**Kick-off: small servo-driven humanoid robot for teaching**

Colleges and clubs want a walking robot for courses in motion control and machine vision that fits on a student's desk and arrives assembled. We plan 500 a year.

**What it must do**
- It has two legs, two arms with gripping hands, and a head with a camera: 20 powered axes in all.
- It walks at 10 cm/s on a smooth desk, for 15 minutes on a charge.
- One hand at a time lifts 0.5 kg, with both feet down.
- The knees fold by at least 150°, so that it can sit on its heels.
- The head turns 80° to each side and looks 40° down.
- It bears its own weight in a headstand.
- Students will stall joints and grip hard objects. No part may stay bent afterwards.

**Limits**
- Height 430 mm, width 230 mm with the arms hanging, depth 125 mm when standing.
- Mass 2.5 kg with battery.
- Dry rooms up to 30 °C.
- One switch cuts power to every joint. Charging must not need the body opened.
- Schools keep few spares, so use three kinds of joint drive at most.

**What it must fit**
The courses run on the RDK X5 single-board computer: 85 × 56 mm, M2.5 holes on 58 × 49 mm, 40-pin header, 5 V, up to 15 W. Its USB and network sockets must stay reachable.

**Cost**
Aim for USD 800 in parts and assembly, and no more than USD 10,000 in tooling.

**Shop and suppliers**
We assemble, program and test in house. Local suppliers offer machining, casting, plastics moulding and printing, sheet and profile work, springs, rubber, surface finishing and circuit assembly. Motors, batteries and fasteners come from catalogues.

## Design

**What the joints must hold**

1. **Load cases, at the 2.5 kg limit.**
   - Standing on one leg, the body hangs about 32.5 mm to the side of the hip: 2.5 × 9.81 × 0.0325 = 0.80 N m, held for seconds.
   - In a deep one-leg crouch, the weight may act a full 60 mm thigh away from the knee: 2.5 × 9.81 × 0.06 = 1.47 N m, briefly.
   - The payload sits 153 mm from the shoulder: 0.5 × 9.81 × 0.153 = 0.75 N m. The arm's own weight brings this to about 0.9 N m.

2. **One strong servo for 18 joints.** I take a third of stall torque as what a small servo holds for long. A 15 kg cm servo then holds 0.49 N m and fails the one-leg case. A 30 kg cm bus servo stalls at 2.94 N m and holds 0.98 N m. That covers the hip, and the brief crouch takes half its stall. The arm's 0.9 N m leaves under a tenth on an assumed rating, so the servo's lasting torque must be had from its maker or measured before release. Its 600°/s leaves room for a knee that lifts and drops 75° within half a second, or 300°/s. The head needs only 0.08 × 9.81 × 0.02 = 0.016 N m, so two 13 g micro servos (0.18 N m stalled) do there.

**Spending 20 axes**

3. **Five per leg, four per arm, two in the head.** Each leg has hip roll, hip pitch, knee, ankle pitch and ankle roll. Each arm has shoulder pitch, shoulder roll, elbow and claw. Hip yaw would make turning easier but needs 22 axes, so the robot turns by shuffling.

4. **The servo cases are the bones.** A separate skeleton would add mass and width beside each 40 × 20 × 38 mm case. Instead, brackets join case to horn. A driven horn on one face and an idler horn on the other carry a fork 50 mm wide inside and 54 mm outside, or 55 mm at the thicker jaw. The idler slides in by 0.5 mm to let the fork pass, and its screws draw it back to the ear. Shoulder pitch has only the driven horn, because its inner face lies inside the torso.

5. **Leg lengths.** The ankle axis is 15 mm up. Two 43 mm crosses, a 60 mm shin and a 58.7 mm thigh put the hip at about 220 mm. The hips are 65 mm apart, which leaves 11 mm between the 54 mm brackets.

6. **A knee servo set at 60°.** With the case in line with the limb, as at the elbow, a joint bends 103 to 117° either way. Turning the knee's case by 60° in the thigh moves that range to −56 to 171°, and the robot can sit on its heels.

7. **Soles that reach outward.** Each is 75.5 × 106 mm, with 26 mm inward of the ankle and 49.5 mm outward. With the legs plumb the soles are 13 mm apart, and a sway of 9.5 mm brings the weight over one of their pads. With the payload held forward, the tipping moment about the toes is 0.5 × (153 − 53) = 50 kg mm. The body holds it down with about 2.06 × 53 = 109 kg mm, less some 20 for the raised arm.

**A body 125 mm deep at most**

8. **Battery in front, computer behind.** The four torso bus servos fill a frame 104 mm wide and 41 mm deep. Laid flat behind it, the 56 mm computer would end 50 + 20.5 + 56 = 126.5 mm behind the toes before any cover, so it stands upright. The 155 g pack lies flat on the chest and balances the boards. Both on the back would pull the weight towards the heels.

9. **Cooling.** A 30 mm fan blows up through a finned sink. At its free flow of 5 m³/h, 15 W warms the air by about 9 K.

**Brackets without tooling**

10. **Laser-cut, bent aluminium 5052.** There are 19 bracket and cover shapes. Even at USD 2,000 each, moulds would cost USD 38,000 against the 10,000 allowed. Printed nylon would need webs about twice as thick, for 18,000 pieces a year.

11. **Four thicknesses.**
    - 2 mm for yokes, crosses and hand frames. A fork takes the whole stall torque through one ear. I estimate 180 MPa in the yoke, only 7% under the 193 MPa yield, which is too close for an estimate. Stress goes with 1/t², so 1.5 mm would see 320 MPa.
   - 2.5 mm for the jaws. A jaw's web is twisted from one cheek, and in 2 mm sheet would see roughly 240 MPa at stall; the tongue's root would see about 200 MPa when the jaw stalls square on its tip. The thicker sheet lowers these to 240 × (2 / 2.5)² ≈ 154 MPa and 128 MPa.
    - 1.5 mm for frame, holders, thighs and feet. Except at shoulder pitch, they grip the case on both faces, so each wall takes half.
    - 1.2 mm for covers and pack tray.

12. **One yoke in six places.** It serves shoulders, elbows and knees, which keeps set-ups and spares few.

**Power and leads**

13. **Chained bus leads.** Eighteen separate leads would crowd the limbs. Six three-core chains run from servo to servo, and their plugs (9 mm across corners) pass 9.5 mm bores in the yokes and holders. Leads are flat where a bracket sweeps close to a case.

14. **Pack, fuses and switch.** Walking takes about 7 A for the servos and 1.5 A for the computer: 2.5 Ah / 8.5 A ≈ 18 minutes. Each chain has a resettable 3 A fuse. The 3 A rocker works an electronic switch that carries the pack's current. A barrel socket under the back box takes the charger.

**Making**
- Sheet: laser-cut, bend with an inside radius of one thickness, tumble, anodise black, then press in clinch nuts where thin sheet must hold a screw.
- Pivot bush: turned brass.
- Light diffuser: moulded polycarbonate, the one moulded piece.
- Sole pads: cut rubber. Board carrier: cut acrylic.
- Motion and light boards: FR4, assembled outside.
- Bought: servos with horns, computer, camera, pack, fan, display, loudspeaker, switch, screws.

**Assembly**
1. Centre each bus servo and fit its horns.
2. Hang the pan servo in the front plate, then add side plates, shoulder and hip servos, and the rear plate.
3. Build the legs from the foot up and slide each fork over its horns. Fit the soles, then join the legs to the hips.
4. Stack the boards, screw on the padded battery tray, plug in the chains and close both covers.
5. Hang the arms, build the head on the neck, and join the pack's inline plug last.

For service, a bus servo outside the torso comes out after its plugs, horn screws and case screws, without opening the torso.

**Check against the brief**
- 20 axes: met.
- Height: met, 385 mm over the camera lead's loop.
- Width: met, about 202 mm over the left-hand battery lead.
- Depth: met, about 111 mm from the toes to the back box.
- Mass: 2.06 kg by design; to be confirmed by weighing.
- Payload: to be tested. The shoulder needs 0.9 of the 0.98 N m that I assume it can hold, a thin margin. At full reach the arm draws an estimated 2.2 A through contacts rated 2 A, so long holds there are missed. The brief asks for a lift, not a long hold: the motion board's program must let an arm with a gripping claw stay raised for 10 s at most, then lower it and rest it for 10 s. I have yet to work this limit into that program, and hold back the release until it is in. With 1.1 A left for the grip, the contacts are then heated as by a steady √((2.2² + 1.1²) / 2) ≈ 1.7 A. The payload test must show that they stay cool enough within the 10 s.
- Walking speed and 15 minutes: to be tested.
- Knee fold: met as drawn, but barely. It is 171° from the thigh's own axis; from a straight leg it is 171 − arctan(20.5 / 55) = 150.6°, against 150°. Bending tolerances can use that up, so the first legs must be measured and the brackets trimmed if they fall short.
- Head: met, 90° each way and 45° down.
- Headstand: to be tested; the pan servo takes the thrust.
- No lasting bend: to be tested. In 2 mm sheet the jaw, at roughly 240 MPa, might take a slight set. At 2.5 mm it sees an estimated 154 MPa, under the 193 MPa yield, at the price of 1 mm more width and a fourth thickness. The yoke's ear roots must be calculated in full before release, and stiffened if they reach yield. All brackets await a stall test.
- Full 15 W at 30 °C: to be tested. I estimate a processor temperature of about 90 °C, which is high. It has to be compared with the maker's limit, and a stronger fan or wider sink fitted if it comes too near.
- Kinds of drive: met, two.
- Computer: met; it sits on its own hole pattern, with its sockets open at the right side.
- Power cut: met by the rocker. There are no brakes, so the robot sags, and this is no emergency stop. The rocker sits under the back box, close to the legs, so a cut within a student's safe reach is missed. A latching stop button on a lead, in series with the rocker, must provide it. Its socket still needs a place, since in the box's floor its nut would meet a folding leg, and its wires need a way to the motion board. The model that follows doesn't have the button, and I hold back the release until it does. Whether the sagging legs can still pinch a finger has to be tested.
- Charging closed: met.
- Cost and tooling: not costed. Bent sheet, the shared yoke and the common servo serve them, but quotes for parts, assembly and the diffuser's mould must still be added up against both limits.

Other trade-offs: shoulder pitch is overhung on one horn; a chain cannot hold rated torque at all its joints at once; and one leg rolled inward alone meets the other. All three stay open: the load on the shoulder pitch servo's two bearings must be worked out with the payload, and the motion board's program must limit each chain's load and move the other leg aside first.

design.py (build123d, millimetres) builds the pieces and their assembly, and ends with product, the parts list, where each made piece names the folder of its shop programs. Its other words: bodies: what moves as one, the first standing still; joins: how the copies of a body hold; joints: a tree, each at 0 in the pose drawn; flexible: thin and springy; cables: drawn only; order: each copy with the way it comes from, and how far; show: about six seconds of the product at work; yearly: how many are made in a year; spec: the ratings, loads, sizes and flows of such a product; drives: what moves each axis; tools: tool points with their payload; balances: it walks, flies, swims or balances. Part 1 of 3:

FILE: design.py
"""A desktop humanoid with 20 axes. Bus servos are its bones, bent aluminium brackets join them.
It faces -y; right (-x) and left (+x) are its own. Sheet pieces lie with the outside of their first wall on z = 0."""
import math
from math import cos, radians, sin, sqrt, tan

from build123d import *


# Sheet, aluminium 5052; every bend has an inside radius of one thickness
JAW_SHEET, STOUT, SHEET, SKIN = 2.5, 2, 1.5, 1.2  # jaws, which a stalled servo twists; forks and hand frames, which bear its torque; frame and holders; covers
M2, M2_CLEAR, M2_WIDE, M25, M25_CLEAR, M3 = 2, 2.4, 2.6, 2.5, 2.9, 3
CLINCH_HOLE, CLINCH_D, CLINCH_H, CLINCH_SHANK, CLINCH_EDGE = 3.75, 5.6, 1.65, 0.6, 4  # miniature self-clinching nut M2, as PEM SMPS: the sheet is too thin to tap

# Bus servo, 30 kg cm: the output is its z axis, its tail lies at +x
SERVO_NOSE, SERVO_TAIL, SERVO_W, SERVO_H = 10.2, 29.8, 20, 38
MIDDLE_CASE_H, MIDDLE_CASE_WALL = 16.8, 1
SOCKET_L, SOCKET_W, SOCKET_DEPTH, SOCKET_X, SOCKET_Z = 8, 4.8, 5, 6, -12  # JST PH, 3 pins at 2.0
PLUG_L, PLUG_W, PLUG_PROUD = 7.8, 4.5, 2  # JST PHR-3, 9 across its corners
FLAT_LEAD, ROUND_LEAD, MICRO_LEAD, LEAD_BEND = 1.2, 2.4, 1.6, 3  # cores of AWG 24, side by side or twisted; a head servo's lead; the least radius, in thicknesses
PLUG_GRIP = 0.04  # by which a plug spreads its socket
BOSS_D, BOSS_H, STUB_D, STUB_H = 12.5, 1, 6, 4.3
SPLINE_D, SPLINE_TEETH, SPLINE_DEPTH = 5.9, 25, 0.3  # the standard 25T servo spline
SCREW_R = 7  # four M2 on this radius, on every horn and on both faces of the case
PATTERN_X = 20  # from the output to the middle of the case's four holes
HORN_D, HORN_HUB_D, HORN_HUB_Z, HORN_DISC_Z, HORN_FACE, HORN_POCKET_D = 19, 9, 1.1, 3, 6, 8
CHAMFER, HORN_LEAD_IN = 0.3, 0.5  # on turned pieces; on a horn's rim, where a fork slides on
IDLER_IN, IDLER_OUT = 0.5, 0.3  # end play of an idler horn: pushed in, it lets a fork pass, and its screws draw it out to the ear
ROUND_HOLES = [(SCREW_R, 0), (0, SCREW_R), (-SCREW_R, 0), (0, -SCREW_R)]
SQUARE_HOLES = [(i * SCREW_R / sqrt(2), j * SCREW_R / sqrt(2)) for i in (-1, 1) for j in (-1, 1)]
CASE_HOLES = [(PATTERN_X, SCREW_R), (PATTERN_X, -SCREW_R), (PATTERN_X + SCREW_R, 0), (PATTERN_X - SCREW_R, 0)]

# Micro servo, 1.8 kg cm: the top of its lugs is z = 0
MICRO_NOSE, MICRO_TAIL, MICRO_W, MICRO_UP, MICRO_DOWN, MICRO_BOSS_Z = 6.1, 16.7, 12.2, 2.5, 19.5, 6
MICRO_LUGS, MICRO_LUG_T, MICRO_FACE, MICRO_HORN_D = (-8.6, 19.2), 2, 9.5, 18
MICRO_SPLINE_D, MICRO_SPLINE_TEETH = 4.8, 21  # the standard 21T micro spline
MICRO_PLAY = 0.25  # round its case in a window

# Brackets
FORK_W = SERVO_H + 2 * (HORN_FACE + STOUT)  # outside of a bracket that spans both horns
HOLDER_W = SERVO_H + 2 * SHEET  # outside of a bracket that clasps the case
EAR_W, EAR_END, EAR_BORE = 22, 10, 8
WEB_W, LIP_RELIEF = 26, 3
HOLDER_LIP, YOKE_LIP = (90, 4.6), (60, 4.5)  # angle and length; the forming tool needs a longer lip, so the yoke's leans out, and leaves room for a lead
WEB_BORE, SPARE_HOLES_X = 9.5, 14  # a lead's plug passes the bore
YOKE_REACH, HOLDER_REACH = 24.5, 35.5  # from the web's outside to the axis
LINK = YOKE_REACH + HOLDER_REACH  # upper arm and shin
CROSS = 43  # between the roll and the pitch axis of hip and ankle
CROSS_REACH = (CROSS + STOUT) / 2
CROSS_BORE, CROSS_WAIST_R, CROSS_HOLE_D, CROSS_HOLE_PITCH, CROSS_HOLE_DROP = 10, 18, 4, 8, 15
CASE_STANDOFF = 12.5  # from the outside of a web to the middle of a servo that lies along it
KNEE_ALONG, KNEE_BACK, KNEE_SET = 55, 20.5, 60  # the knee's axis from the hip servo's, and the angle between the two cases
THIGH_FROM, THIGH_TO = 18, 55
FOREARM = 60
HAND_W = SERVO_H + 2 * STOUT
HAND_DEPTH, HAND_TOP, HAND_SLOT, FINGER_ROOT, FINGER_L, FINGER_ANGLE, FINGER_GAP, FINGER_CROTCH = 16, -43.5, -30.5, 28, 24.5, 38, 18, 4.5
JAW_DEPTH, JAW_HEEL, JAW_FROM, JAW_TO, JAW_WAIST = 16.5, 2, 11, 28, 9
TONGUE_ROOT, TONGUE_W, TONGUE_L, TONGUE_ANGLE, TONGUE_FILLET = 33.5, 16, 17, 52, 3
SOLE_IN, SOLE_OUT, SOLE_HALF, SOLE_SIDE, SOLE_TOE, PAD_T = -26, 49.5, 53, 46, (-5, 28), 1
SOLE_LIP, SOLE_EAR, SOLE_EAR_Y = 5.2, 10, 35
SOLE_SCREWS = [(x, y) for x in (-13.5, 33) for y in (-14, 14)]
ANKLE_Z = PAD_T + SHEET + CASE_STANDOFF

# Torso: its origin lies midway between the hip roll axes
HIP_X, SHOULDER_X, SHOULDER_Z, TORSO_TOP = 32.5, 81, 72, 87
PITCH_SERVO_X = SHOULDER_X - YOKE_REACH - HORN_FACE - SERVO_H / 2
FRAME_X, FRAME_Y = PITCH_SERVO_X + HOLDER_W / 2, HOLDER_W / 2  # outside of the frame
SIDE_BOTTOM, SIDE_TAB, SIDE_TAB_L, SIDE_TAB_HOLE = 32, (50, 73), 10, 6
TOP_SCREWS_Y, TAB_SCREWS_Z, COVER_SCREWS_Y, COVER_SCREWS_Z = 12.5, (54, 69), 14, (44, 79)
FRONT_WINDOW, REAR_WINDOW, WIRE_WINDOW_Z, SIDE_NOTCH = (30, 11), (43, 10), 24.5, (16, 5)  # the leads' plugs pass them
CHEST_Y, CHEST_X, CHEST_TIP, CHEST_CORNER, CHEST_SIDE_BOTTOM, COLLAR_W = -45, 41, 13.5, 28.5, 33.5, 14
BACK_Y, BACK_X, BACK_BOTTOM = 61, 42, 19
COVER_X, COVER_LAP_Y, SEAM = FRAME_X + SKIN, 10.5, 0.4
LIGHT_Z, LIGHT_D, LIGHT_SCREWS, LIGHT_PROUD, LIGHT_WELL_D, LIGHT_WALL, LIGHT_BOARD_T = 63.5, 28.5, 35, 2, 6, 1.2, 1
PACK, PACK_Z = (84, 16, 52), 57  # three 505080 cells and their protection board
FOAM, FOAM_SQUEEZED, EDGE_PAD, LEDGE_NOTCH = 1, 0.75, (24, 13), (28, 12)  # foam before, behind, beside and under the pack
PACK_Y, TRAY_DEPTH = -FRAME_Y - FOAM_SQUEEZED - PACK[1] / 2, PACK[1] + 2 * FOAM_SQUEEZED + SKIN
TRAY_FOOT, TRAY_SCREW_X, TRAY_SCREWS_Z = 8, 47.5, (40, 78)
TRAY_SCREWS = [(s * TRAY_SCREW_X, z) for s in (-1, 1) for z in TRAY_SCREWS_Z]
SPEAKER, SPEAKER_Z = (28, 24, 9), 6

# Electronics in the back box, in the Raspberry Pi format: 85 x 56, M2.5 holes on 58 x 49
COMPUTER_L, BOARD_W, BOARD_T, MOTION_L, BOARD_EDGE = 85, 56, 1.6, 65, 3.5
BOARD_HOLES = [(BOARD_EDGE + i * 58, BOARD_EDGE + j * 49) for i in (0, 1) for j in (0, 1)]
BOARD_X, BOARD_Z, CARRIER_T, LOW_POST, HIGH_POST, POST_STUD = 35, 29.3, 1.5, 6, 12, 6
WING, WING_FROM = 7.5, 22  # the motion board reaches past the computer's end
HEADER_AT, HEADER_PITCH, HEADER_BAR, SOC_AT, SOC_H = (32.5, 52.5), 2.54, 2.5, (42, 26), 2.2
SINK, SINK_AT, SINK_BASE, SINK_FINS, SINK_FIN_T = (40, 30, 8), (37, 26), 1.5, 14, 0.8  # its fins stand upright, over the fan
FAN_Y, FAN_W, FAN_T, FAN_PITCH, FAN_HOLE, FAN_BORE, FAN_HUB, FAN_STRUT, FAN_BLADES = 40, 30, 7, 24, 2.4, 27.6, 15, 1.2, 7  # on the box's floor, blowing upward
FAN_SCREWS, FAN_SCREW_D = [(i * FAN_PITCH / 2, j * FAN_PITCH / 2) for i in (-1, 1) for j in (-1, 1)], 2.9
GRILLE_W, GRILLE_PITCH = 3.5, 5
PORT_X, USB_AT, USB_SOCKET, LAN_AT, LAN_SOCKET = 86.8, (29, 47), (17.4, 13.4, 15.6), 10.3, (21.3, 16, 13.6)
COMPUTER_Y = FRAME_Y + CARRIER_T + LOW_POST
MOTION_Y = COMPUTER_Y + BOARD_T + HIGH_POST
BOARD_SOCKETS = {"left torso": (13, 4), "left leg": (22.75, 4), "right torso": (32.5, 4), "right leg": (42.25, 4), "right arm": (52, 4), "left arm": (13, 45),
                 "pack": (5.5, 15), "charger": (-3.3, 27.5), "switch": (-3.8, 39.5), "fan": (-3.8, 47), "display": (3.8, 43),
                 "loudspeaker": (61, 11.5), "light": (55.3, 29), "pan": (61.5, 28.7), "tilt": (61.5, 36)}
# Each job has a keyed series or a number of poles of its own, so that no plug fits where it would do harm; and the height of each series with its plug in
SOCKET_SERIES = {"charger": "XH", "switch": "GH", "fan": "ZH", "pan": "ZH", "tilt": "ZH", "light": "SH", "loudspeaker": "PicoBlade"}  # bus and display: PH
MATED_H, LIGHT_SOCKET_Y = {"PH": 8, "XH": 9.8, "GH": 7.3, "ZH": 5.6, "SH": 6.3, "PicoBlade": 5.7}, -9
DISPLAY_AT, DISPLAY_WINDOW, LEAD_HOLE_AT = (35, 69), (12, 23), (40.5, 45)  # y and z, in the left wall
TILT_NOTCH_X = -18
SWITCH_AT, JACK_AT, JACK_THREAD = (44, 35), (37.5, 50.3), 8  # x and y, in the box's floor

# Head: its origin lies on the tilt axis
PAN_Y, NECK_W, NECK_DEPTH, NECK_REACH = -6, 38, 20, 29
NECK_Z = TORSO_TOP - SHEET + MICRO_FACE
TILT_LUG_X = NECK_W / 2 - SHEET - MICRO_FACE
CRADLE_Y, CRADLE_X, BUSH_D, BUSH_FLANGE, BUSH_FLOAT = -13, 16, 6, (9, 0.8), 0.7
HOOD_TOP, HOOD_X, HOOD_W, HOOD_SLOPE, HOOD_FRONT, HOOD_REAR = 39.5, 14, 49, 42, -36, 21
HOOD_SCREW_X, HOOD_SCREWS_Y = 8.5, (-7, 3)
FACE_Y, FACE_W, FACE_BOTTOM, FACE_TOP, FACET_L, SLIT_W = -31, 26, -5, 29.5, 8.5, 1.5
NAPE_Y, NAPE_W, NAPE_BOTTOM, NAPE_TOP, VENT, VENT_PITCH = 18, 31, 4, 30, (15, 2), 6.5
LENS_Z, LENS_D, LENS_RING_D, LENS_PROUD, CAMERA_W, CAMERA_T, CAMERA_SCREWS = 14, 18, 21, 2, 32, 9, 20

LEG_SPREAD, HIP_LEAN, SHIN_LEAN = 0.7, 24, 6
ARM_RAISE, ARM_SPREAD, ELBOW_BEND, JAW_TURN = (-2.5, 116), (26.5, 25.5), (18, 20), 7
HEAD_PAN, HEAD_TILT = 5.5, 0

UP, DOWN = (Align.CENTER, Align.CENTER, Align.MIN), (Align.CENTER, Align.CENTER, Align.MAX)


# ---------------------------------------------------------------- sketches and the sheet-metal feature
def contour(*corners, holes=()):
    """An outline through corners (x, y) or (x, y, radius), less round holes (x, y, diameter)."""
    with BuildSketch() as shape:
        Polygon(*[c[:2] for c in corners], align=None)
        for x, y, radius in (c for c in corners if len(c) == 3):
            fillet(shape.vertices().sort_by_distance((x, y, 0))[0], radius)
        for x, y, d in holes:
            with Locations((x, y)):
                Circle(d / 2, mode=Mode.SUBTRACT)
    return shape.sketch


def both_sides(*corners):
    """The corners of a right half, followed by their mirror images."""
    return [*corners, *[(-c[0], *c[1:]) for c in reversed(corners) if c[0]]]


def tab(x0, x1, length, radius=1, holes=()):
    """A plain flange with rounded tips."""
    return contour((x0, 0), (x1, 0), (x1, length, radius), (x0, length, radius), holes=holes)


def ear(reach, end=EAR_END, holes=()):
    """A round-ended ear with a centre bore and four screw holes, reach from its web."""
    with BuildSketch() as shape:
        Rectangle(EAR_W, reach + end - EAR_W / 2, align=(Align.CENTER, Align.MIN))
        with Locations((0, reach + end - EAR_W / 2)):
            Circle(EAR_W / 2)
        with Locations((0, reach)):
            Circle(EAR_BORE / 2, mode=Mode.SUBTRACT)
            with Locations(*ROUND_HOLES):
                Circle(M2_CLEAR / 2, mode=Mode.SUBTRACT)
        for x, y, d in holes:
            with Locations((x, y)):
                Circle(d / 2, mode=Mode.SUBTRACT)
    return shape.sketch


def spline_corners(d, teeth, depth=SPLINE_DEPTH):
    """Tips and roots of a servo spline."""
    return [((d / 2 - depth * (k % 2)) * cos(radians(180 * k / teeth)), (d / 2 - depth * (k % 2)) * sin(radians(180 * k / teeth))) for k in range(2 * teeth)]


def flange(wall, way, at, span, angle, outline, t=SHEET, reliefs=()):
    """An edge flange on the piece that is being built; returns its plane.
    The sheet lies on the plane wall, from z = 0 to t. The flange's outside corner lies at the distance `at` in the direction
    `way` ("+x", "-x", "+y", "-y"), and runs along the wall's other axis over span. A positive angle folds toward +z.
    outline: x as along that other axis, y from the outside corner. reliefs: the ends of span (0, 1) that get a slot."""
    out, along = (wall.x_dir, wall.y_dir) if way[1] == "x" else (wall.y_dir, wall.x_dir)
    out = out if way[0] == "+" else -out
    up = wall.z_dir if angle > 0 else -wall.z_dir
    corner, turn = wall.origin + out * at + wall.z_dir * t * (angle < 0), radians(abs(angle))
    setback, length = 2 * t * tan(turn / 2), span[1] - span[0]
    section = Plane(corner + along * sum(span) / 2, x_dir=out, z_dir=out.cross(up))
    extrude(section * contour((-setback, 0), (t, 0), (t, t), (-setback, t)), length / 2, both=True, mode=Mode.SUBTRACT)
    for end in reliefs:
        with BuildSketch(Plane(corner + along * (span[end] + (end - 0.5) * t), x_dir=out, z_dir=up), mode=Mode.PRIVATE) as slot:
            SlotCenterToCenter(2 * setback + t, t)
        extrude(slot.sketch, t, mode=Mode.SUBTRACT)
    with BuildSketch(section, mode=Mode.PRIVATE) as bend:
        with Locations((-setback, 2 * t)):
            Circle(2 * t)
            Circle(t, mode=Mode.SUBTRACT)
            Polygon((0, 0), (0, -4 * t), (4 * t * sin(turn), -4 * t * cos(turn)), align=None, mode=Mode.INTERSECT)
    extrude(bend.sketch, length / 2, both=True)
    leg, inside = out * cos(turn) + up * sin(turn), up * cos(turn) - out * sin(turn)
    plane = Plane(corner, x_dir=leg.cross(inside), z_dir=inside)
    with BuildSketch(plane, mode=Mode.PRIVATE) as flat:
        add(outline if plane.x_dir.dot(along) > 0 else outline.mirror(Plane.YZ))
        with Locations((0, setback)):
            Rectangle(400, 10, align=(Align.CENTER, Align.MAX), mode=Mode.SUBTRACT)
    extrude(flat.sketch, t, dir=inside)
    return plane


def lipped_fork(width, t, lip, ear_outline, holes=()):
    """Ears and stiffening lips on a web with a cable bore and four screw holes. The web widens from the lips' ends to the ears' roots, without a slot."""
    (angle, length), flat, root = lip, width / 2 - 2 * t, WEB_W / 2 - 2 * t
    end, corner = flat - LIP_RELIEF, root + 2 * t * tan(radians(angle / 2))
    half = [(end, -root), (flat, -EAR_W / 2), (width / 2, -EAR_W / 2), (width / 2, EAR_W / 2), (flat, EAR_W / 2), (end, root)]
    with BuildPart() as fork:
        extrude(contour(*both_sides(*half), holes=[(0, 0, WEB_BORE), *[(x, y, M2_CLEAR) for x, y in (*SQUARE_HOLES, *holes)]]), t)
        for way in ("+y", "-y"):
            flange(Plane.XY, way, corner, (-end, end), angle, tab(-end, end, length, 0.5), t)
        for way in ("+x", "-x"):
            flange(Plane.XY, way, width / 2, (-EAR_W / 2, EAR_W / 2), 90, ear_outline, t)
    return fork.part


# ---------------------------------------------------------------- limbs
def make_yoke():
    """Shoulder, elbow and knee: its ears take both horns of a servo."""
    return lipped_fork(FORK_W, STOUT, YOKE_LIP, ear(YOKE_REACH), [(s * SPARE_HOLES_X, 0) for s in (-1, 1)])


def make_servo_holder():
    """Upper arm and shin: clasps a servo's tail, web to web with a yoke."""
    return lipped_fork(HOLDER_W, SHEET, HOLDER_LIP, ear(HOLDER_REACH - PATTERN_X, EAR_W / 2))


def make_cross_bracket():
    """Hip and ankle: two ears up and two down, their axes square to each other."""
    flat, half = FORK_W / 2 - 2 * STOUT, EAR_W / 2
    holes = [(s * CROSS_HOLE_PITCH / 2, CROSS_REACH - CROSS_HOLE_DROP, CROSS_HOLE_D) for s in (-1, 1)]
    with BuildPart() as cross:
        with BuildSketch():
            with BuildLine():
                for turn in range(0, 360, 90):
                    a, b, c = (Vector(p).rotate(Axis.Z, turn) for p in ((flat, -half), (flat, half), (half, flat)))
                    Line(a, b)
                    RadiusArc(b, c, CROSS_WAIST_R)
            make_face()
            Circle(CROSS_BORE / 2, mode=Mode.SUBTRACT)
        extrude(amount=STOUT)
        for way, angle in (("+y", 90), ("-y", 90), ("+x", -90), ("-x", -90)):
            flange(Plane.XY, way, FORK_W / 2, (-half, half), angle, ear(CROSS_REACH, holes=holes), STOUT)
    return cross.part


def make_thigh_channel():
    """Holds the hip pitch servo along its web and the knee servo at an angle to it; y runs down from the hip's axis."""
    c, s = cos(radians(KNEE_SET)), sin(radians(KNEE_SET))
    hip = [(x, CASE_STANDOFF + y, M2_CLEAR) for x, y in CASE_HOLES[:3]]
    knee = [(KNEE_ALONG - x * c + y * s, CASE_STANDOFF + KNEE_BACK - x * s - y * c, M2_CLEAR) for x, y in CASE_HOLES[:3]]
    side = contour((THIGH_FROM, 0), (THIGH_TO, 0), (THIGH_TO, 15, 2), (41, 23, 3), (THIGH_FROM - 1.5, 23, 2), (THIGH_FROM - 1.5, 2 * SHEET), (THIGH_FROM, 2 * SHEET), holes=hip + knee)
    with BuildPart() as channel:
        extrude(contour(*both_sides((HOLDER_W / 2, THIGH_FROM), (HOLDER_W / 2, THIGH_TO))), SHEET)
        for way in ("+x", "-x"):
            flange(Plane.XY, way, HOLDER_W / 2, (THIGH_FROM, THIGH_TO), 90, side)
    return channel.part


def make_hand_frame():
    """Forearm and fixed fingers: holds the elbow and claw servos tail to tail; y runs to the fingertips from the claw's axis.
    The fingers part beyond their bend, so that the whole web is their root."""
    half, flat, cheek_end, gap = HAND_W / 2, HAND_W / 2 - 2 * STOUT, FINGER_ROOT - 3.5, FINGER_GAP / 2
    rows = (-PATTERN_X + SCREW_R, -PATTERN_X, PATTERN_X - FOREARM + SCREW_R, PATTERN_X - FOREARM)
    holes = [(y, HAND_DEPTH + s * SCREW_R, M2_CLEAR) for y in rows for s in (-1, 1)]
    near, far = HAND_DEPTH - 11.3, HAND_DEPTH + 11.3
    cheek = contour((HAND_SLOT, 0), (cheek_end, 0), (cheek_end, 8.5), (21.5, 11.7, 2), (8, 11.7), (-10, HAND_DEPTH), (-10.5, far, 1.5),
                    (HAND_TOP, far, 3), (HAND_TOP, near, 1.5), (HAND_SLOT, near), holes=[*holes, (0, HAND_DEPTH, 21)])
    finger = contour((0, 0), (flat, 0), (flat, STOUT), (half, 5, 2), (half, FINGER_L, 5), (gap, FINGER_L, 5), (gap, FINGER_CROTCH, 4), (0, FINGER_CROTCH))
    with BuildPart() as frame:
        extrude(contour((0, HAND_TOP), (flat, HAND_TOP, 2), (flat, HAND_SLOT), (half, HAND_SLOT), (half, cheek_end), (flat, cheek_end), (flat, FINGER_ROOT), (0, FINGER_ROOT),
                        holes=[(0, HAND_SLOT, 13), (SCREW_R, -10, M2_CLEAR), (flat, cheek_end + STOUT / 2, STOUT)]), STOUT)
        flange(Plane.XY, "+x", half, (HAND_SLOT, cheek_end), 90, cheek, STOUT)
        flange(Plane.XY, "+y", FINGER_ROOT, (0, flat), FINGER_ANGLE, finger, STOUT)
        mirror(about=Plane.YZ)
    return frame.part


def make_jaw():
    """Swings on both horns of the claw servo; its tongue closes between the two fixed fingers, and its web clears the servo's lead."""
    half, tongue, r = SERVO_H / 2 + HORN_FACE + JAW_SHEET, TONGUE_W / 2, 2 * JAW_SHEET
    flat = half - r
    with BuildSketch() as cheek:
        add(contour((JAW_HEEL, 0), (JAW_TO, 0), (JAW_TO, 5.5), (22, JAW_WAIST, 6), (14.5, JAW_WAIST, 6), (10.5, 12.5, 6), (8.6, 20.5), (0, JAW_DEPTH), (-4.5, 7.6), (JAW_HEEL, r)))
        with Locations((0, JAW_DEPTH)):
            Circle(EAR_END)
            Circle(EAR_BORE / 2, mode=Mode.SUBTRACT)
            with Locations(*ROUND_HOLES):
                Circle(M2_CLEAR / 2, mode=Mode.SUBTRACT)
    with BuildPart() as slant:  # the cheek's edge runs on through the bend, without a notch
        quarter = Plane((flat, JAW_HEEL, r), x_dir=(1, 0, 0), z_dir=(0, 1, 0))
        add(Solid.extrude_linear_with_rotation((quarter * contour((0, 1), (1, 0), (r + 1, 0), (r + 1, r + 1), (0, r + 1))).face(), quarter.origin, (0, JAW_FROM - JAW_HEEL, 0), 90))
        with Locations((flat, 0, r)):
            Box(2 * r, JAW_TO, 2 * r, align=(Align.MIN, Align.MIN, Align.MAX), mode=Mode.INTERSECT)
    with BuildPart() as jaw:
        extrude(contour((0, JAW_FROM), (flat, JAW_FROM), (flat, JAW_HEEL), (half, JAW_HEEL), (half, JAW_TO), (tongue, JAW_TO, TONGUE_FILLET), (tongue, TONGUE_ROOT), (0, TONGUE_ROOT)), JAW_SHEET)
        flange(Plane.XY, "+y", TONGUE_ROOT, (0, tongue), TONGUE_ANGLE, contour((0, 0), (tongue, 0), (tongue, TONGUE_L, 3), (0, TONGUE_L)), JAW_SHEET)
        flange(Plane.XY, "+x", half, (JAW_HEEL, JAW_TO), 90, cheek.sketch, JAW_SHEET)
        add(slant.part, mode=Mode.SUBTRACT)
        mirror(about=Plane.YZ)
    return jaw.part


def make_foot_mount():
    """Clasps the ankle roll servo on the sole; +x is outward."""
    flat, x0, x1, top = HOLDER_W / 2 - 2 * SHEET, -11.5, 30.5, CASE_STANDOFF + 3.5
    holes = [(PATTERN_X + SCREW_R, CASE_STANDOFF, M2_CLEAR), *[(PATTERN_X + k * SCREW_R, CASE_STANDOFF - SCREW_R, M2_CLEAR) for k in (-1, 0, 1)]]
    notch = BOSS_D / 2 + 0.75
    side = contour((x0, 0), (x1, 0), (x1, top, 1.5), (notch, top, 1), (notch, CASE_STANDOFF - notch, notch - 0.5), (-notch, CASE_STANDOFF - notch, notch - 0.5),
                   (-notch, top, 1), (x0, top, 1), holes=holes)
    left, right = SOLE_SCREWS[0][0] - CLINCH_EDGE, SOLE_SCREWS[-1][0] + CLINCH_EDGE
    with BuildPart() as mount:
        extrude(contour((left, -flat, 2), (right, -flat, 2), (right, flat, 2), (left, flat, 2), holes=[(x, y, CLINCH_HOLE) for x, y in SOLE_SCREWS]), SHEET)
        for way in ("+y", "-y"):
            flange(Plane.XY, way, HOLDER_W / 2, (x0, x1), 90, side)
    return mount.part


def sole_outline():
    """The flat of the sole, between its two raised edges."""
    x0, x1 = SOLE_IN + 2 * SHEET, SOLE_OUT - 2 * SHEET
    return contour((x0, -SOLE_SIDE), (SOLE_TOE[0], -SOLE_HALF, 10), (SOLE_TOE[1], -SOLE_HALF, 10), (x1, -SOLE_SIDE),
                   (x1, SOLE_SIDE), (SOLE_TOE[1], SOLE_HALF, 10), (SOLE_TOE[0], SOLE_HALF, 10), (x0, SOLE_SIDE))


def make_sole():
    """Alike fore and aft, so that one piece serves both feet; +x is outward."""
    edge = both_sides((SOLE_SIDE, 0), (SOLE_SIDE, SOLE_LIP), (SOLE_EAR_Y + 6, SOLE_EAR, 3), (SOLE_EAR_Y - 6, SOLE_EAR, 3), (SOLE_EAR_Y - 12, SOLE_LIP, 3))
    with BuildPart() as sole:
        extrude(sole_outline(), SHEET)
        flange(Plane.XY, "+x", SOLE_OUT, (-SOLE_SIDE, SOLE_SIDE), 90, contour(*edge, holes=[(s * SOLE_EAR_Y, SOLE_EAR - 3.5, 3.5) for s in (-1, 1)]))
        flange(Plane.XY, "-x", -SOLE_IN, (-SOLE_SIDE, SOLE_SIDE), 90, contour(*edge))
        with Locations(*[Location((x, y, 0), (180, 0, 0)) for x, y in SOLE_SCREWS]):
            CounterSinkHole(M2_WIDE / 2, 2.25, SHEET, 90)  # for ISO 10642 M2
    return sole.part


def make_sole_pad():
    """Self-adhesive rubber against slipping; the sole's screws come out through it"""
    with BuildPart() as pad:
        extrude(sole_outline(), PAD_T)
        with Locations(*SOLE_SCREWS):
            Hole(3)
    return pad.part


# ---------------------------------------------------------------- torso (x across, y up, z inward)
def frame_outline(top, window):
    """Front and rear plate: keyholes clear the hip servos' bosses, a window passes the leads."""
    slot = 3.5
    half = [(19.3, -7.5, 1), (22.6, 7.2), (HIP_X - slot, 13), (HIP_X - slot, 20, 1), (HIP_X + slot, 20, 1), (HIP_X + slot, 13), (42, 6.5, 1), (50.5, 30, 3), (FRAME_X, SIDE_BOTTOM), (FRAME_X, top)]
    holes = [(s * HIP_X + y, x, M2_CLEAR) for s in (-1, 1) for x, y in CASE_HOLES[:3]]
    holes += [(s * (FRAME_X - SIDE_TAB_HOLE), z, M2_CLEAR) for s in (-1, 1) for z in TAB_SCREWS_Z]
    with BuildSketch() as shape:
        add(contour(*both_sides(*half), holes=holes))
        with Locations((0, WIRE_WINDOW_Z)):
            RectangleRounded(*window, 2, mode=Mode.SUBTRACT)
    return shape.sketch


def make_front_plate():
    """Belly and top of the torso in one bend; the pan servo hangs under the top."""
    pan = FRAME_Y + PAN_Y
    holes = [(i * (FRAME_X - SIDE_TAB_HOLE), FRAME_Y + j * TOP_SCREWS_Y, M2_CLEAR) for i in (-1, 1) for j in (-1, 1)]
    with BuildSketch() as top:
        add(tab(-FRAME_X, FRAME_X, 2 * FRAME_Y, holes=holes + [(0, pan + y, M2_CLEAR) for y in MICRO_LUGS]))
        with Locations((0, pan - MICRO_NOSE - MICRO_PLAY)):
            Rectangle(MICRO_W + 2 * MICRO_PLAY, MICRO_NOSE + MICRO_TAIL + 2 * MICRO_PLAY, align=(Align.CENTER, Align.MIN), mode=Mode.SUBTRACT)
    with BuildPart() as plate:
        extrude(frame_outline(TORSO_TOP, FRONT_WINDOW), SHEET)
        with Locations(*TRAY_SCREWS):
            Hole(CLINCH_HOLE / 2)
        flange(Plane.XY, "+y", TORSO_TOP, (-FRAME_X, FRAME_X), 90, top.sketch)
    return plate.part


def make_rear_plate():
    """Closes the frame and carries the boards"""
    with BuildPart() as plate:
        extrude(frame_outline(TORSO_TOP - SHEET, REAR_WINDOW), SHEET)
        with Locations(*[(BOARD_X - x, BOARD_Z + y) for x, y in BOARD_HOLES]):
            Hole(M25_CLEAR / 2)
    return plate.part


def make_shoulder_plate():
    """Side of the torso: holds a shoulder pitch servo, and ties front, rear, top and both covers together."""
    half, top, neck = SERVO_H / 2, TORSO_TOP - SHEET, TOP_SCREWS_Y + CLINCH_EDGE
    holes = [(0, SHOULDER_Z, HORN_D + 1), *[(y, SHOULDER_Z - x, M2_CLEAR) for x, y in CASE_HOLES[:3]]]
    holes += [(s * COVER_SCREWS_Y, z, CLINCH_HOLE) for s in (-1, 1) for z in COVER_SCREWS_Z]
    with BuildPart() as plate:
        extrude(contour(*both_sides((SIDE_NOTCH[0] / 2, SIDE_BOTTOM + SIDE_NOTCH[1], 2), (SIDE_NOTCH[0] / 2, SIDE_BOTTOM, 2), (half, SIDE_BOTTOM, 2), (half, top - 2 * SHEET, 1)), holes=holes), SHEET)
        flange(Plane.XY, "+y", top, (-neck, neck), 90, tab(-neck, neck, SIDE_TAB_L, holes=[(s * TOP_SCREWS_Y, SIDE_TAB_HOLE, CLINCH_HOLE) for s in (-1, 1)]))
        for way in ("+x", "-x"):
            flange(Plane.XY, way, half, SIDE_TAB, 90, tab(*SIDE_TAB, SIDE_TAB_L, holes=[(z, SIDE_TAB_HOLE, CLINCH_HOLE) for z in TAB_SCREWS_Z]), reliefs=(0, 1))
    return plate.part


def make_pack_tray():
    """Shuts the pack in against the front plate: a ledge under it, a lip over it, and a guard between it and the chest light"""
    side, low, high, start = PACK[0] / 2 + FOAM + SKIN, PACK_Z - PACK[2] / 2 - FOAM - SKIN, PACK_Z + PACK[2] / 2 + FOAM + SKIN, 2 * SKIN
    flat, bottom, top, reach, notch = side - 3 * SKIN, low + start, high - start, TRAY_DEPTH - start, LEDGE_NOTCH[0] / 2
    feet = [(z - TRAY_FOOT / 2, z + TRAY_FOOT / 2) for z in TRAY_SCREWS_Z]
    steps = [corner for a, b in feet for corner in ((a, reach), (a, TRAY_DEPTH), (b, TRAY_DEPTH), (b, reach))]
    with BuildPart() as tray:
        extrude(contour((0, low), (flat, low), (flat, bottom, 0.5), (side, bottom), (side, top), (flat, top, 0.5), (flat, high), (0, high)), SKIN)
        flange(Plane.XY, "-y", -low, (0, flat), 90, contour((0, 0), (flat, 0), (flat, reach, 2), (notch, reach, 2), (notch, TRAY_DEPTH - LEDGE_NOTCH[1], 2), (0, TRAY_DEPTH - LEDGE_NOTCH[1])), SKIN)
        flange(Plane.XY, "+y", high, (0, flat), 90, contour((0, 0), (flat, 0), (flat, TRAY_DEPTH / 2, 2), (0, TRAY_DEPTH / 2)), SKIN)
        wall = flange(Plane.XY, "+x", side, (bottom, top), 90, contour((top, 0), (bottom, 0), (bottom, reach, 1), *steps, (top, reach)), SKIN)
        hole = TRAY_SCREW_X - side + SKIN
        for a, b in feet:
            flange(wall, "+y", TRAY_DEPTH, (-b, -a), -90, tab(-b, -a, hole + 3.5, 2, [(-(a + b) / 2, hole, M2_CLEAR)]), SKIN)
        mirror(about=Plane.YZ)
    return tray.part


def cover_lid(x0, face_x, depth):
    """Half the top or floor of a cover, following its facet."""
    facet, start = COVER_X - face_x, 2 * SKIN
    return contour((x0, 0), (face_x + start, 0), (face_x + start, start), (COVER_X, facet, 2), (COVER_X, depth - SEAM, 1), (x0, depth - SEAM))


def make_chest_cover():
    """Shield-shaped front, two facets, sides that lap the shoulder plates, and a top with a V collar."""
    facet, wall_top, bend_top = COVER_X - CHEST_X, TORSO_TOP - SKIN - SEAM, TORSO_TOP - 3 * SKIN
    slant, lap = facet * sqrt(2), -CHEST_Y - facet
    with BuildPart() as chest:  # a relief notch where the top's bend meets a facet's
        extrude(contour((0, CHEST_TIP), (CHEST_X - SKIN, CHEST_CORNER), (CHEST_X, CHEST_CORNER), (CHEST_X, bend_top), (CHEST_X - 2 * SKIN, bend_top, 0.5), (CHEST_X - 2 * SKIN, TORSO_TOP),
                        (COLLAR_W / 2, TORSO_TOP), (COLLAR_W / 2, TORSO_TOP - 2 * SKIN), (0, TORSO_TOP - 4.5), holes=[(0, LIGHT_Z, LIGHT_D + 0.5), (LIGHT_SCREWS / 2, LIGHT_Z, M2_CLEAR)]), SKIN)
        flange(Plane.XY, "+y", TORSO_TOP, (COLLAR_W / 2, CHEST_X - 2 * SKIN), 90, cover_lid(COLLAR_W / 2, CHEST_X, -CHEST_Y - FRAME_Y), SKIN)
        bevel = flange(Plane.XY, "+x", CHEST_X, (CHEST_CORNER, bend_top), 45,
                       contour((CHEST_CORNER, 0), (wall_top, 0), (wall_top, slant), (CHEST_SIDE_BOTTOM, slant), (CHEST_SIDE_BOTTOM, slant - SKIN), (CHEST_CORNER, SKIN)), SKIN)
        flange(bevel, "+y", slant, (-wall_top, -CHEST_SIDE_BOTTOM), 45,
               tab(-wall_top, -CHEST_SIDE_BOTTOM, lap - COVER_LAP_Y, holes=[(-z, lap - COVER_SCREWS_Y, M2_CLEAR) for z in COVER_SCREWS_Z]), SKIN)
        mirror(about=Plane.YZ)
    return chest.part


def make_back_cover():
    """The box over the boards: ports on the right, display, lead hole and air outlets on the left, switch, charging socket, the fan's inlet and more outlets below."""
    facet, depth = COVER_X - BACK_X, BACK_Y - FRAME_Y
    slant, lap, lid = facet * sqrt(2), BACK_Y - facet, BACK_X - 2 * SKIN
    low, high, bend_low, bend_high = BACK_BOTTOM + SKIN + SEAM, TORSO_TOP - SKIN - SEAM, BACK_BOTTOM + 3 * SKIN, TORSO_TOP - 3 * SKIN
    side = contour((-high, 0), (-low, 0), (-low, lap - FRAME_Y - SEAM, 1), (-CHEST_SIDE_BOTTOM, lap - FRAME_Y - SEAM, 1), (-CHEST_SIDE_BOTTOM, lap - COVER_LAP_Y, 1), (-high, lap - COVER_LAP_Y, 1),
                   holes=[(-z, lap - COVER_SCREWS_Y, M2_CLEAR) for z in COVER_SCREWS_Z])
    with BuildPart() as back:
        extrude(contour((0, BACK_BOTTOM), (lid, BACK_BOTTOM), (lid, bend_low, 0.5), (BACK_X, bend_low), (BACK_X, bend_high), (lid, bend_high, 0.5), (lid, TORSO_TOP), (0, TORSO_TOP)), SKIN)
        flange(Plane.XY, "+y", TORSO_TOP, (0, lid), 90, cover_lid(0, BACK_X, depth), SKIN)
        flange(Plane.XY, "-y", -BACK_BOTTOM, (0, lid), 90, cover_lid(0, BACK_X, depth), SKIN)
        bevel = flange(Plane.XY, "+x", BACK_X, (bend_low, bend_high), 45, contour((low, 0), (high, 0), (high, slant), (low, slant)), SKIN)
        flange(bevel, "+y", slant, (-high, -low), 45, side, SKIN)
        mirror(about=Plane.YZ)
        with BuildSketch(Plane.XZ.offset(-TORSO_TOP)):  # notches for warm air, and for the leads of head and left arm
            with Locations((TILT_NOTCH_X, depth)):
                RectangleRounded(6, 9, 2)
            with Locations((0, depth)):
                RectangleRounded(10, 19, 3)
            with Locations((0, depth)), GridLocations(2 * COVER_X, 0, 2, 1):
                RectangleRounded(20, 9, 2)
        extrude(amount=SKIN, mode=Mode.SUBTRACT)
        with BuildSketch(Plane.YZ.offset(-COVER_X)):  # USB and network ports
            for at, (_, w, h) in [(y, USB_SOCKET) for y in USB_AT] + [(LAN_AT, LAN_SOCKET)]:
                with Locations((BOARD_Z + at, BACK_Y - COMPUTER_Y - BOARD_T - h / 2)):
                    RectangleRounded(w + 0.8, h + 0.8, 0.5)
        extrude(amount=SKIN, mode=Mode.SUBTRACT)
        with BuildSketch(Plane.YZ.offset(FRAME_X)):
            with Locations((DISPLAY_AT[1], BACK_Y - DISPLAY_AT[0])):
                RectangleRounded(DISPLAY_WINDOW[1], DISPLAY_WINDOW[0], 0.5)
            with Locations((LEAD_HOLE_AT[1], BACK_Y - LEAD_HOLE_AT[0])):
                Circle(RUBBER_GROMMET_HOLE / 2)
            with Locations((BACK_BOTTOM + 11.5, BACK_Y - DISPLAY_AT[0])), GridLocations(GRILLE_PITCH, 0, 3, 1):
                SlotOverall(20, GRILLE_W, rotation=90)
        extrude(amount=SKIN, mode=Mode.SUBTRACT)
        with BuildSketch(Plane.XZ.offset(-BACK_BOTTOM - SKIN)):  # charging socket, rocker switch and vents
            with Locations((JACK_AT[0], BACK_Y - JACK_AT[1])):
                Circle(JACK_THREAD / 2 + 0.1)
            with Locations((SWITCH_AT[0], BACK_Y - SWITCH_AT[1])):
                Rectangle(ROCKER_SWITCH_CUT_W, ROCKER_SWITCH_CUT_L)
            with Locations((0, BACK_Y - FAN_Y)):
                for x in (k * GRILLE_PITCH for k in range(-2, 3)):
                    with Locations((x, 0)):
                        SlotOverall(2 * sqrt(FAN_BORE ** 2 / 4 - x * x) - 2, GRILLE_W, rotation=90)
                with Locations(*FAN_SCREWS):
                    Circle(FAN_SCREW_D / 2 + 0.15)
                with Locations((-HIP_X - GRILLE_PITCH, 0)), GridLocations(GRILLE_PITCH, 0, 4, 1):
                    SlotOverall(20, GRILLE_W, rotation=90)
            with Locations((0, depth)), GridLocations(2 * HIP_X, 0, 2, 1):  # clear the hip servos' screws
                RectangleRounded(2 * SCREW_R + 6, 6, 1.5)
        extrude(amount=SKIN, mode=Mode.SUBTRACT)
    return back.part


def light_outline():
    """Diffuser flange and light board: a disc with two ears."""
    with BuildSketch() as shape:
        Circle(LIGHT_D / 2 + 1.25)
        SlotCenterToCenter(LIGHT_SCREWS, 8)
        fillet(shape.vertices().filter_by(lambda v: abs(abs(v.Y) - 4) < 0.01 and abs(v.X) < LIGHT_SCREWS / 2 - 0.1), 1)
        with GridLocations(LIGHT_SCREWS, 0, 2, 1):
            Circle(M2_CLEAR / 2, mode=Mode.SUBTRACT)
    return shape.sketch


def make_diffuser():
    """An opal ring over the six LEDs; its flange lies behind the chest, at z = 0."""
    top, rim, well, w = SKIN + LIGHT_PROUD, LIGHT_D / 2, LIGHT_WELL_D / 2, LIGHT_WALL
    with BuildPart() as diffuser:
        extrude(light_outline(), -w)
        Cylinder(rim - w, w, align=DOWN, mode=Mode.SUBTRACT)
        with BuildSketch(Plane.XZ):
            add(contour((0, -w), (well + w - 0.2, -w), (well + w, top - w, 0.4), (rim - w - 0.15, top - w, 0.4), (rim - w, -w), (rim, -w), (rim, 0), (rim - 0.1, top, 0.8), (well, top, 0.5), (well - 0.15, 0, 0.4), (0, 0)))
        revolve(axis=Axis.Z)
    return diffuser.part


def make_light_board():
    with BuildPart() as board:
        extrude(light_outline(), LIGHT_BOARD_T)
    return board.part


def board_outline(length, hole):
    return contour((0, 0, 3), (length, 0, 3), (length, BOARD_W, 3), (0, BOARD_W, 3), holes=[(x, y, hole) for x, y in BOARD_HOLES])


def make_motion_board():
    with BuildPart() as board:  # Raspberry Pi HAT holes and header
        extrude(contour((0, 0, 3), (MOTION_L, 0, 3), (MOTION_L, BOARD_W, 3), (-WING, BOARD_W, 3), (-WING, WING_FROM, 3), (0, WING_FROM, 2), holes=[(x, y, 2.7) for x, y in BOARD_HOLES]), BOARD_T)
        with Locations(HEADER_AT), GridLocations(HEADER_PITCH, HEADER_PITCH, 20, 2):
            Hole(0.5)
    return board.part


def make_board_carrier():
    """Insulates the computer from the rear plate"""
    with BuildPart() as carrier:
        extrude(board_outline(COMPUTER_L - 8, M25_CLEAR), CARRIER_T)
    return carrier.part


# ---------------------------------------------------------------- head
def make_neck_bracket():
    half, r = NECK_DEPTH / 2, MICRO_HORN_D / 2 + 0.6

    def arm(holes):
        with BuildSketch() as shape:
            Polygon((-half, 0), (half, 0), (half, 8), (r, NECK_REACH), (-r, NECK_REACH), (-half, 8), align=None)
            with Locations((0, NECK_REACH)):
                Circle(r)
            for x, y, d in holes:
                with Locations((x, NECK_REACH + y)):
                    Circle(d / 2, mode=Mode.SUBTRACT)
        return shape.sketch

    with BuildPart() as neck:
        extrude(contour(*both_sides((NECK_W / 2, -half), (NECK_W / 2, half)), holes=[(0, 0, 5), *[(x, y, M2_CLEAR) for x, y in ROUND_HOLES]]), SHEET)
        flange(Plane.XY, "+x", NECK_W / 2, (-half, half), 90, arm([(0, 0, 5), *[(x, y, M2_CLEAR) for x, y in SQUARE_HOLES]]))
        flange(Plane.XY, "-x", NECK_W / 2, (-half, half), 90, arm([(0, 0, BUSH_D)]))
    return neck.part


def make_head_cradle():
    """Carries the camera in front, the tilt servo at -x, the pivot at +x and the hood on top"""
    servo_x, top, axis, wide = TILT_LUG_X + SHEET, HOOD_TOP - 2 * SKIN, -CRADLE_Y, HOOD_SCREW_X + CLINCH_EDGE
    low, high, end = MICRO_LUGS[0] - 3, MICRO_LUGS[1] + 3, axis + 3.5
    gap0, gap1, gap = -MICRO_NOSE - MICRO_PLAY, MICRO_TAIL + MICRO_PLAY, axis - MICRO_W / 2 - MICRO_PLAY
    fork = contour((low, 0), (high, 0), (high, end, 2), (gap1, end), (gap1, gap), (gap0, gap), (gap0, end), (low, end, 2), holes=[(y, axis, M2_CLEAR) for y in MICRO_LUGS])
    pivot = contour((-6, 0), (high, 0), (high, 8, 2), (5, axis + 6, 3), (-6, axis + 6, 5), holes=[(0, axis, CLINCH_HOLE)])
    with BuildPart() as cradle:
        extrude(contour((-servo_x, low), (0, low, 2), (6, -6, 2), (CRADLE_X, -6), (CRADLE_X, high), (wide, high), (wide, top), (-wide, top), (-wide, high + 3, 1), (-servo_x + 2 * SHEET, high + 3, 1),
                        (-servo_x + 2 * SHEET, high), (-servo_x, high), holes=[(0, LENS_Z + s * CAMERA_SCREWS / 2, M2_CLEAR) for s in (-1, 1)]), SHEET)
        flange(Plane.XY, "+y", top, (-wide, wide), 90, tab(-wide, wide, axis + HOOD_SCREWS_Y[1] + CLINCH_EDGE, 2, [(s * HOOD_SCREW_X, axis + y, CLINCH_HOLE) for s in (-1, 1) for y in HOOD_SCREWS_Y]))
        flange(Plane.XY, "-x", servo_x, (low, high), 90, fork)
        flange(Plane.XY, "+x", CRADLE_X, (-6, high), 90, pivot)
    return cradle.part


def make_face_plate():
    """Lens hole and slit in front, a chin, two side facets, and a forehead that runs back under the hood."""
    half, rise, seam = FACE_W / 2, HOOD_TOP - SKIN - FACE_TOP, sum(HOOD_SCREWS_Y) / 2 - SEAM
    slant, reach = rise * sqrt(2), -FACE_Y - rise
    side = (FACE_BOTTOM + 3, FACE_TOP - 3)
    with BuildPart() as face:  # relief slots at the ends of the facets
        extrude(contour((0, FACE_BOTTOM), (half, FACE_BOTTOM), (half, FACE_TOP), (SLIT_W / 2, FACE_TOP), (SLIT_W / 2, LENS_Z), (0, LENS_Z), holes=[(0, LENS_Z, LENS_D + 1)]), SKIN)
        flange(Plane.XY, "+x", half, side, 45, contour((side[0], 0), (side[1], 0), (side[1], SKIN), (side[1] - 2, FACET_L, 1), (side[0] + 9, FACET_L, 2), (side[0], SKIN)), SKIN, (0, 1))
        brow = flange(Plane.XY, "+y", FACE_TOP, (SLIT_W / 2, half), 45, contour((SLIT_W / 2, 0), (half, 0), (half, slant), (0, slant), (0, slant / 2), (SLIT_W / 2, slant / 2)), SKIN)
        flange(brow, "+y", slant, (0, half), 45, contour((0, 0), (half, 0), (half, reach + seam, 1), (0, reach + seam), holes=[(HOOD_SCREW_X, reach + HOOD_SCREWS_Y[0], M2_CLEAR)]), SKIN)
        mirror(about=Plane.YZ)
        flange(Plane.XY, "-y", -FACE_BOTTOM, (-half, half), 45, tab(-half, half, FACET_L), SKIN)
    return face.part


def make_head_back():
    """Slotted plate behind the tilt servo."""
    half, narrow, rise, seam = NAPE_W / 2, FACE_W / 2, HOOD_TOP - SKIN - NAPE_TOP, sum(HOOD_SCREWS_Y) / 2 + SEAM
    slant, reach = rise * sqrt(2), NAPE_Y - rise
    with BuildPart() as plate:
        with BuildSketch():
            add(contour(*both_sides((half, NAPE_BOTTOM), (half, NAPE_TOP))))
            with Locations((0, (NAPE_BOTTOM + NAPE_TOP) / 2)), GridLocations(0, VENT_PITCH, 1, 3):
                SlotOverall(*VENT, mode=Mode.SUBTRACT)
        extrude(amount=SKIN)
        flange(Plane.XY, "-y", -NAPE_BOTTOM, (-half, half), 45, tab(-half, half, 6), SKIN)
        crown = flange(Plane.XY, "+y", NAPE_TOP, (-half, half), 45, contour(*both_sides((half, 0), (half, SKIN), (narrow, slant - SKIN), (narrow, slant))), SKIN)
        flange(crown, "+y", slant, (-narrow, narrow), 45, tab(-narrow, narrow, reach - seam, holes=[(s * HOOD_SCREW_X, reach - HOOD_SCREWS_Y[1], M2_CLEAR) for s in (-1, 1)]), SKIN)
    return plate.part


def make_hood():
    """A flat top, two sloping facets that reach forward as a visor, and two pointed cheeks; z points down."""
    slant, rear, front = (HOOD_W / 2 - HOOD_X) / cos(radians(HOOD_SLOPE)), HOOD_REAR - 2, -20
    with BuildPart() as hood:
        extrude(contour((0, HOOD_FRONT), (HOOD_X, HOOD_FRONT), (HOOD_X, rear), (HOOD_X - SKIN, rear), (HOOD_X - 3, HOOD_REAR, 1), (0, HOOD_REAR), holes=[(HOOD_SCREW_X, y, M2_CLEAR) for y in HOOD_SCREWS_Y]), SKIN)
        slope = flange(Plane.XY, "+x", HOOD_X, (HOOD_FRONT, rear), HOOD_SLOPE,
                       contour((HOOD_FRONT, 0), (rear, 0), (rear, SKIN), (rear - 3, slant - SKIN), (rear - 3, slant), (HOOD_FRONT + 2, slant, 3), (HOOD_FRONT, SKIN)), SKIN)
        flange(slope, "+y", slant, (3 - rear, -front), 90 - HOOD_SLOPE, contour((3 - rear, 0), (-front, 0), (-front, 32, 2), (-front - 6, 32, 2), (-8, 22, 3), (3 - rear, SKIN)), SKIN, (1,))
        mirror(about=Plane.YZ)
    return hood.part


BUSH_L, BUSH_RUN_D = NECK_W / 2 - CRADLE_X + BUSH_FLOAT, BUSH_D - 0.06


def make_pivot_bush():
    """Clamped to the cradle, it turns in the neck's arm opposite the tilt servo"""
    r = BUSH_RUN_D / 2
    with BuildPart() as bush:
        with BuildSketch(Plane.XZ):
            Polygon((M2_CLEAR / 2, 0), (r - CHAMFER, 0), (r, CHAMFER), (r, BUSH_L), (BUSH_FLANGE[0] / 2, BUSH_L), (BUSH_FLANGE[0] / 2, BUSH_L + BUSH_FLANGE[1]), (M2_CLEAR / 2, BUSH_L + BUSH_FLANGE[1]), align=None)
        revolve(axis=Axis.Z)
    return bush.part

# ---------------------------------------------------------------- bought units
# Mouth and outward direction of a bus servo's three sockets
SOCKETS = {"end": ((-SERVO_NOSE, 0, SOCKET_Z), (-1, 0, 0)), "+y": ((SOCKET_X, SERVO_W / 2, SOCKET_Z), (0, 1, 0)), "-y": ((SOCKET_X, -SERVO_W / 2, SOCKET_Z), (0, -1, 0))}


def servo_outline(inset=0):
    x0, x1, y, r = -SERVO_NOSE + inset, SERVO_TAIL - inset, SERVO_W / 2 - inset, 2 - inset
    return contour((x0, -y, r), (x1, -y, r), (x1, y, r), (x0, y, r))


def socket_block():
    """The three sockets on the driver board, as one block."""
    with BuildPart() as block:
        with Locations((SOCKET_X, 0, SOCKET_Z)):
            Box(SOCKET_L, SERVO_W, SOCKET_W)
        with Locations((-SERVO_NOSE, 0, SOCKET_Z)):
            Box(SERVO_NOSE + SOCKET_X, SOCKET_L, SOCKET_W, align=(Align.MIN, Align.CENTER, Align.CENTER))
    return block.part


def make_servo_case():
    """Gear cover and lid; motor, four spur stages, two bearings, potentiometer and driver lie between them."""
    with BuildPart() as case:
        extrude(servo_outline(), SERVO_H / 2, both=True)
        chamfer(case.edges().filter_by(lambda e: abs(abs(e.center().Z) - SERVO_H / 2) < 0.01), 1)
        extrude(servo_outline(), MIDDLE_CASE_H / 2, both=True, mode=Mode.SUBTRACT)
        extrude(servo_outline(MIDDLE_CASE_WALL), MIDDLE_CASE_H / 2, both=True)
        add(socket_block(), mode=Mode.SUBTRACT)
        for face in (Plane.XY.offset(SERVO_H / 2), Plane.XY.rotated((180, 0, 0)).offset(SERVO_H / 2)):
            with Locations(face):
                Cylinder(BOSS_D / 2, BOSS_H, align=UP)
                with Locations(*CASE_HOLES):
                    Cylinder(M2 / 2, 5, align=DOWN, mode=Mode.SUBTRACT)
        with Locations((0, 0, SERVO_H / 2 + BOSS_H)):
            Cylinder(STUB_D / 2 + 0.03, 8, align=DOWN, mode=Mode.SUBTRACT)
        with Locations((0, 0, -SERVO_H / 2)):
            Cylinder(STUB_D / 2 - 0.03, STUB_H, align=DOWN)
            with Locations(*[(x, s * 6.8) for x in (3.2 - SERVO_NOSE, SERVO_TAIL - 3.2) for s in (-1, 1)]):
                Cylinder(1.7, 0.8, align=UP, mode=Mode.SUBTRACT)  # the four long case screws
        with Locations((0, 0, -SERVO_H / 2 - STUB_H)):
            Cylinder(M3 / 2, 7, align=UP, mode=Mode.SUBTRACT)
    return case.part


def make_servo_middle_case():
    with BuildPart() as middle:
        extrude(servo_outline(), MIDDLE_CASE_H / 2, both=True)
        extrude(servo_outline(MIDDLE_CASE_WALL), MIDDLE_CASE_H / 2, both=True, mode=Mode.SUBTRACT)
    return middle.part


def make_servo_sockets():
    with BuildPart() as sockets:
        add(socket_block())
        for at, way in SOCKETS.values():
            with Locations(Plane(at, x_dir=(0, 0, 1), z_dir=way)):
                Box(SOCKET_W - 1.4, SOCKET_L - 1.4, SOCKET_DEPTH, align=DOWN, mode=Mode.SUBTRACT)
    return sockets.part


def make_bus_plug():
    """JST PH plug of a bus lead; z = 0 is the socket's mouth."""
    with BuildPart() as plug:
        Box(PLUG_W, PLUG_L, PLUG_PROUD, align=UP)
        Box(SOCKET_W - 1.4 + PLUG_GRIP, SOCKET_L - 1.4, SOCKET_DEPTH, align=DOWN)
    return plug.part


def make_servo_output():
    """z = 0 is the face of the case."""
    with BuildPart() as shaft:
        with Locations((0, 0, HORN_HUB_Z)):
            Cylinder(STUB_D / 2, 8, align=DOWN)
        extrude(contour(*spline_corners(SPLINE_D - 0.02, SPLINE_TEETH)), STUB_H - 0.1)
        with Locations((0, 0, STUB_H)):
            Cylinder(M3 / 2, 7.5, align=DOWN, mode=Mode.SUBTRACT)
    return shaft.part


def horn_body(start, pocket, bore):
    """Hub with a lead-in to its bore, disc, pocket for the centre screw and four tapped holes; z = 0 is the face of the servo's case."""
    hub, rim, c, lead = HORN_HUB_D / 2, HORN_D / 2, CHAMFER, HORN_LEAD_IN
    with BuildPart() as horn:
        with BuildSketch(Plane.XZ):
            Polygon((bore / 2, start + c), (bore / 2 + c, start), (hub - c, start), (hub, start + c), (hub, HORN_DISC_Z), (rim - c, HORN_DISC_Z), (rim, HORN_DISC_Z + c), (rim, HORN_FACE - lead),
                    (rim - lead, HORN_FACE), (HORN_POCKET_D / 2, HORN_FACE), (HORN_POCKET_D / 2, pocket), (bore / 2, pocket), align=None)
        revolve(axis=Axis.Z)
        with Locations(*ROUND_HOLES):
            Hole(M2 / 2)
    return horn.part


def make_driven_horn():
    with BuildPart() as horn:
        add(horn_body(HORN_HUB_Z, STUB_H, SPLINE_D - 2 * SPLINE_DEPTH - 0.1))
        extrude(contour(*spline_corners(SPLINE_D, SPLINE_TEETH)), HORN_FACE, mode=Mode.SUBTRACT)  # 25T servo spline
    return horn.part


def make_idler_horn():
    """Runs on the lid's stub."""
    return horn_body(BOSS_H + IDLER_IN, STUB_H - IDLER_OUT, STUB_D)


def make_micro_servo_case():
    with BuildPart() as case:
        with Locations(((MICRO_TAIL - MICRO_NOSE) / 2, 0, 0)):
            with Locations((0, 0, MICRO_UP)):
                Box(MICRO_NOSE + MICRO_TAIL, MICRO_W, MICRO_UP + MICRO_DOWN, align=DOWN)
            Box(MICRO_LUGS[1] - MICRO_LUGS[0] + 4.5, MICRO_W, MICRO_LUG_T, align=DOWN)
        fillet(case.edges().filter_by(Axis.Z), 0.8)
        Cylinder(MICRO_W / 2 - 0.3, MICRO_BOSS_Z, align=UP)
        with Locations((6.5, 0, 0)):
            Cylinder(2.8, MICRO_BOSS_Z, align=UP)
        with Locations(*[(x, 0, 0) for x in MICRO_LUGS]):
            Cylinder(1.1, MICRO_LUG_T, align=DOWN, mode=Mode.SUBTRACT)
        Cylinder(MICRO_SPLINE_D / 2 + 0.08, MICRO_BOSS_Z, align=UP, mode=Mode.SUBTRACT)
    return case.part


def make_micro_servo_output():
    with BuildPart() as shaft:
        with Locations((0, 0, 0.1)):
            Cylinder(MICRO_SPLINE_D / 2 + 0.05, MICRO_BOSS_Z, align=UP)
        with BuildSketch(Plane.XY.offset(MICRO_BOSS_Z)):
            Polygon(*spline_corners(MICRO_SPLINE_D - 0.02, MICRO_SPLINE_TEETH), align=None)
        extrude(amount=MICRO_FACE - 1 - MICRO_BOSS_Z)
        with Locations((0, 0, MICRO_FACE)):
            Cylinder(M2 / 2, 5.5, align=DOWN, mode=Mode.SUBTRACT)
    return shaft.part


def make_micro_horn():
    with BuildPart() as horn:
        with Locations((0, 0, MICRO_FACE)):
            Cylinder(MICRO_HORN_D / 2, 2.5, align=DOWN)
            Cylinder(3.6, MICRO_FACE - MICRO_BOSS_Z - 0.3, align=DOWN)
        extrude(contour(*spline_corners(MICRO_SPLINE_D, MICRO_SPLINE_TEETH)), MICRO_FACE - 1, mode=Mode.SUBTRACT)
        Hole(1.1)
        with Locations(*ROUND_HOLES):
            Hole(M2 / 2)
    return horn.part


LENS_SEAT = CRADLE_Y - FACE_Y - SKIN  # from the camera's back to the shoulder behind the face
LENS_FRONT = LENS_SEAT + SKIN + LENS_PROUD


def make_camera():
    """5 megapixel USB camera in a black case; its back lies on z = 0."""
    with BuildPart() as camera:
        Box(CAMERA_W, CAMERA_W, CAMERA_T, align=UP)
        fillet(camera.edges().filter_by(Axis.Z), 2)
        Cylinder(LENS_RING_D / 2, LENS_SEAT, align=UP)
        Cylinder(LENS_D / 2, LENS_FRONT, align=UP)
        with Locations((0, 0, LENS_FRONT)):
            Cone(4.5, LENS_D / 2 - 1.5, 2, align=DOWN, mode=Mode.SUBTRACT)
        with GridLocations(0, CAMERA_SCREWS, 1, 2):
            Cylinder(M2 / 2, 5, align=UP, mode=Mode.SUBTRACT)
    return camera.part


def make_camera_glass():
    with BuildPart() as glass:
        with Locations((0, 0, LENS_FRONT - 7.2)):
            Sphere(6.8)
        with Locations((0, 0, LENS_FRONT - 2)):
            Cylinder(4.5, 2, align=UP, mode=Mode.INTERSECT)
    return glass.part


def make_lens_ring():
    with BuildPart() as ring:
        Cylinder(LENS_RING_D / 2, LENS_PROUD, align=UP)
        chamfer(ring.edges().sort_by(Axis.Z)[-1], 0.5)
        Hole(LENS_D / 2)
    return ring.part
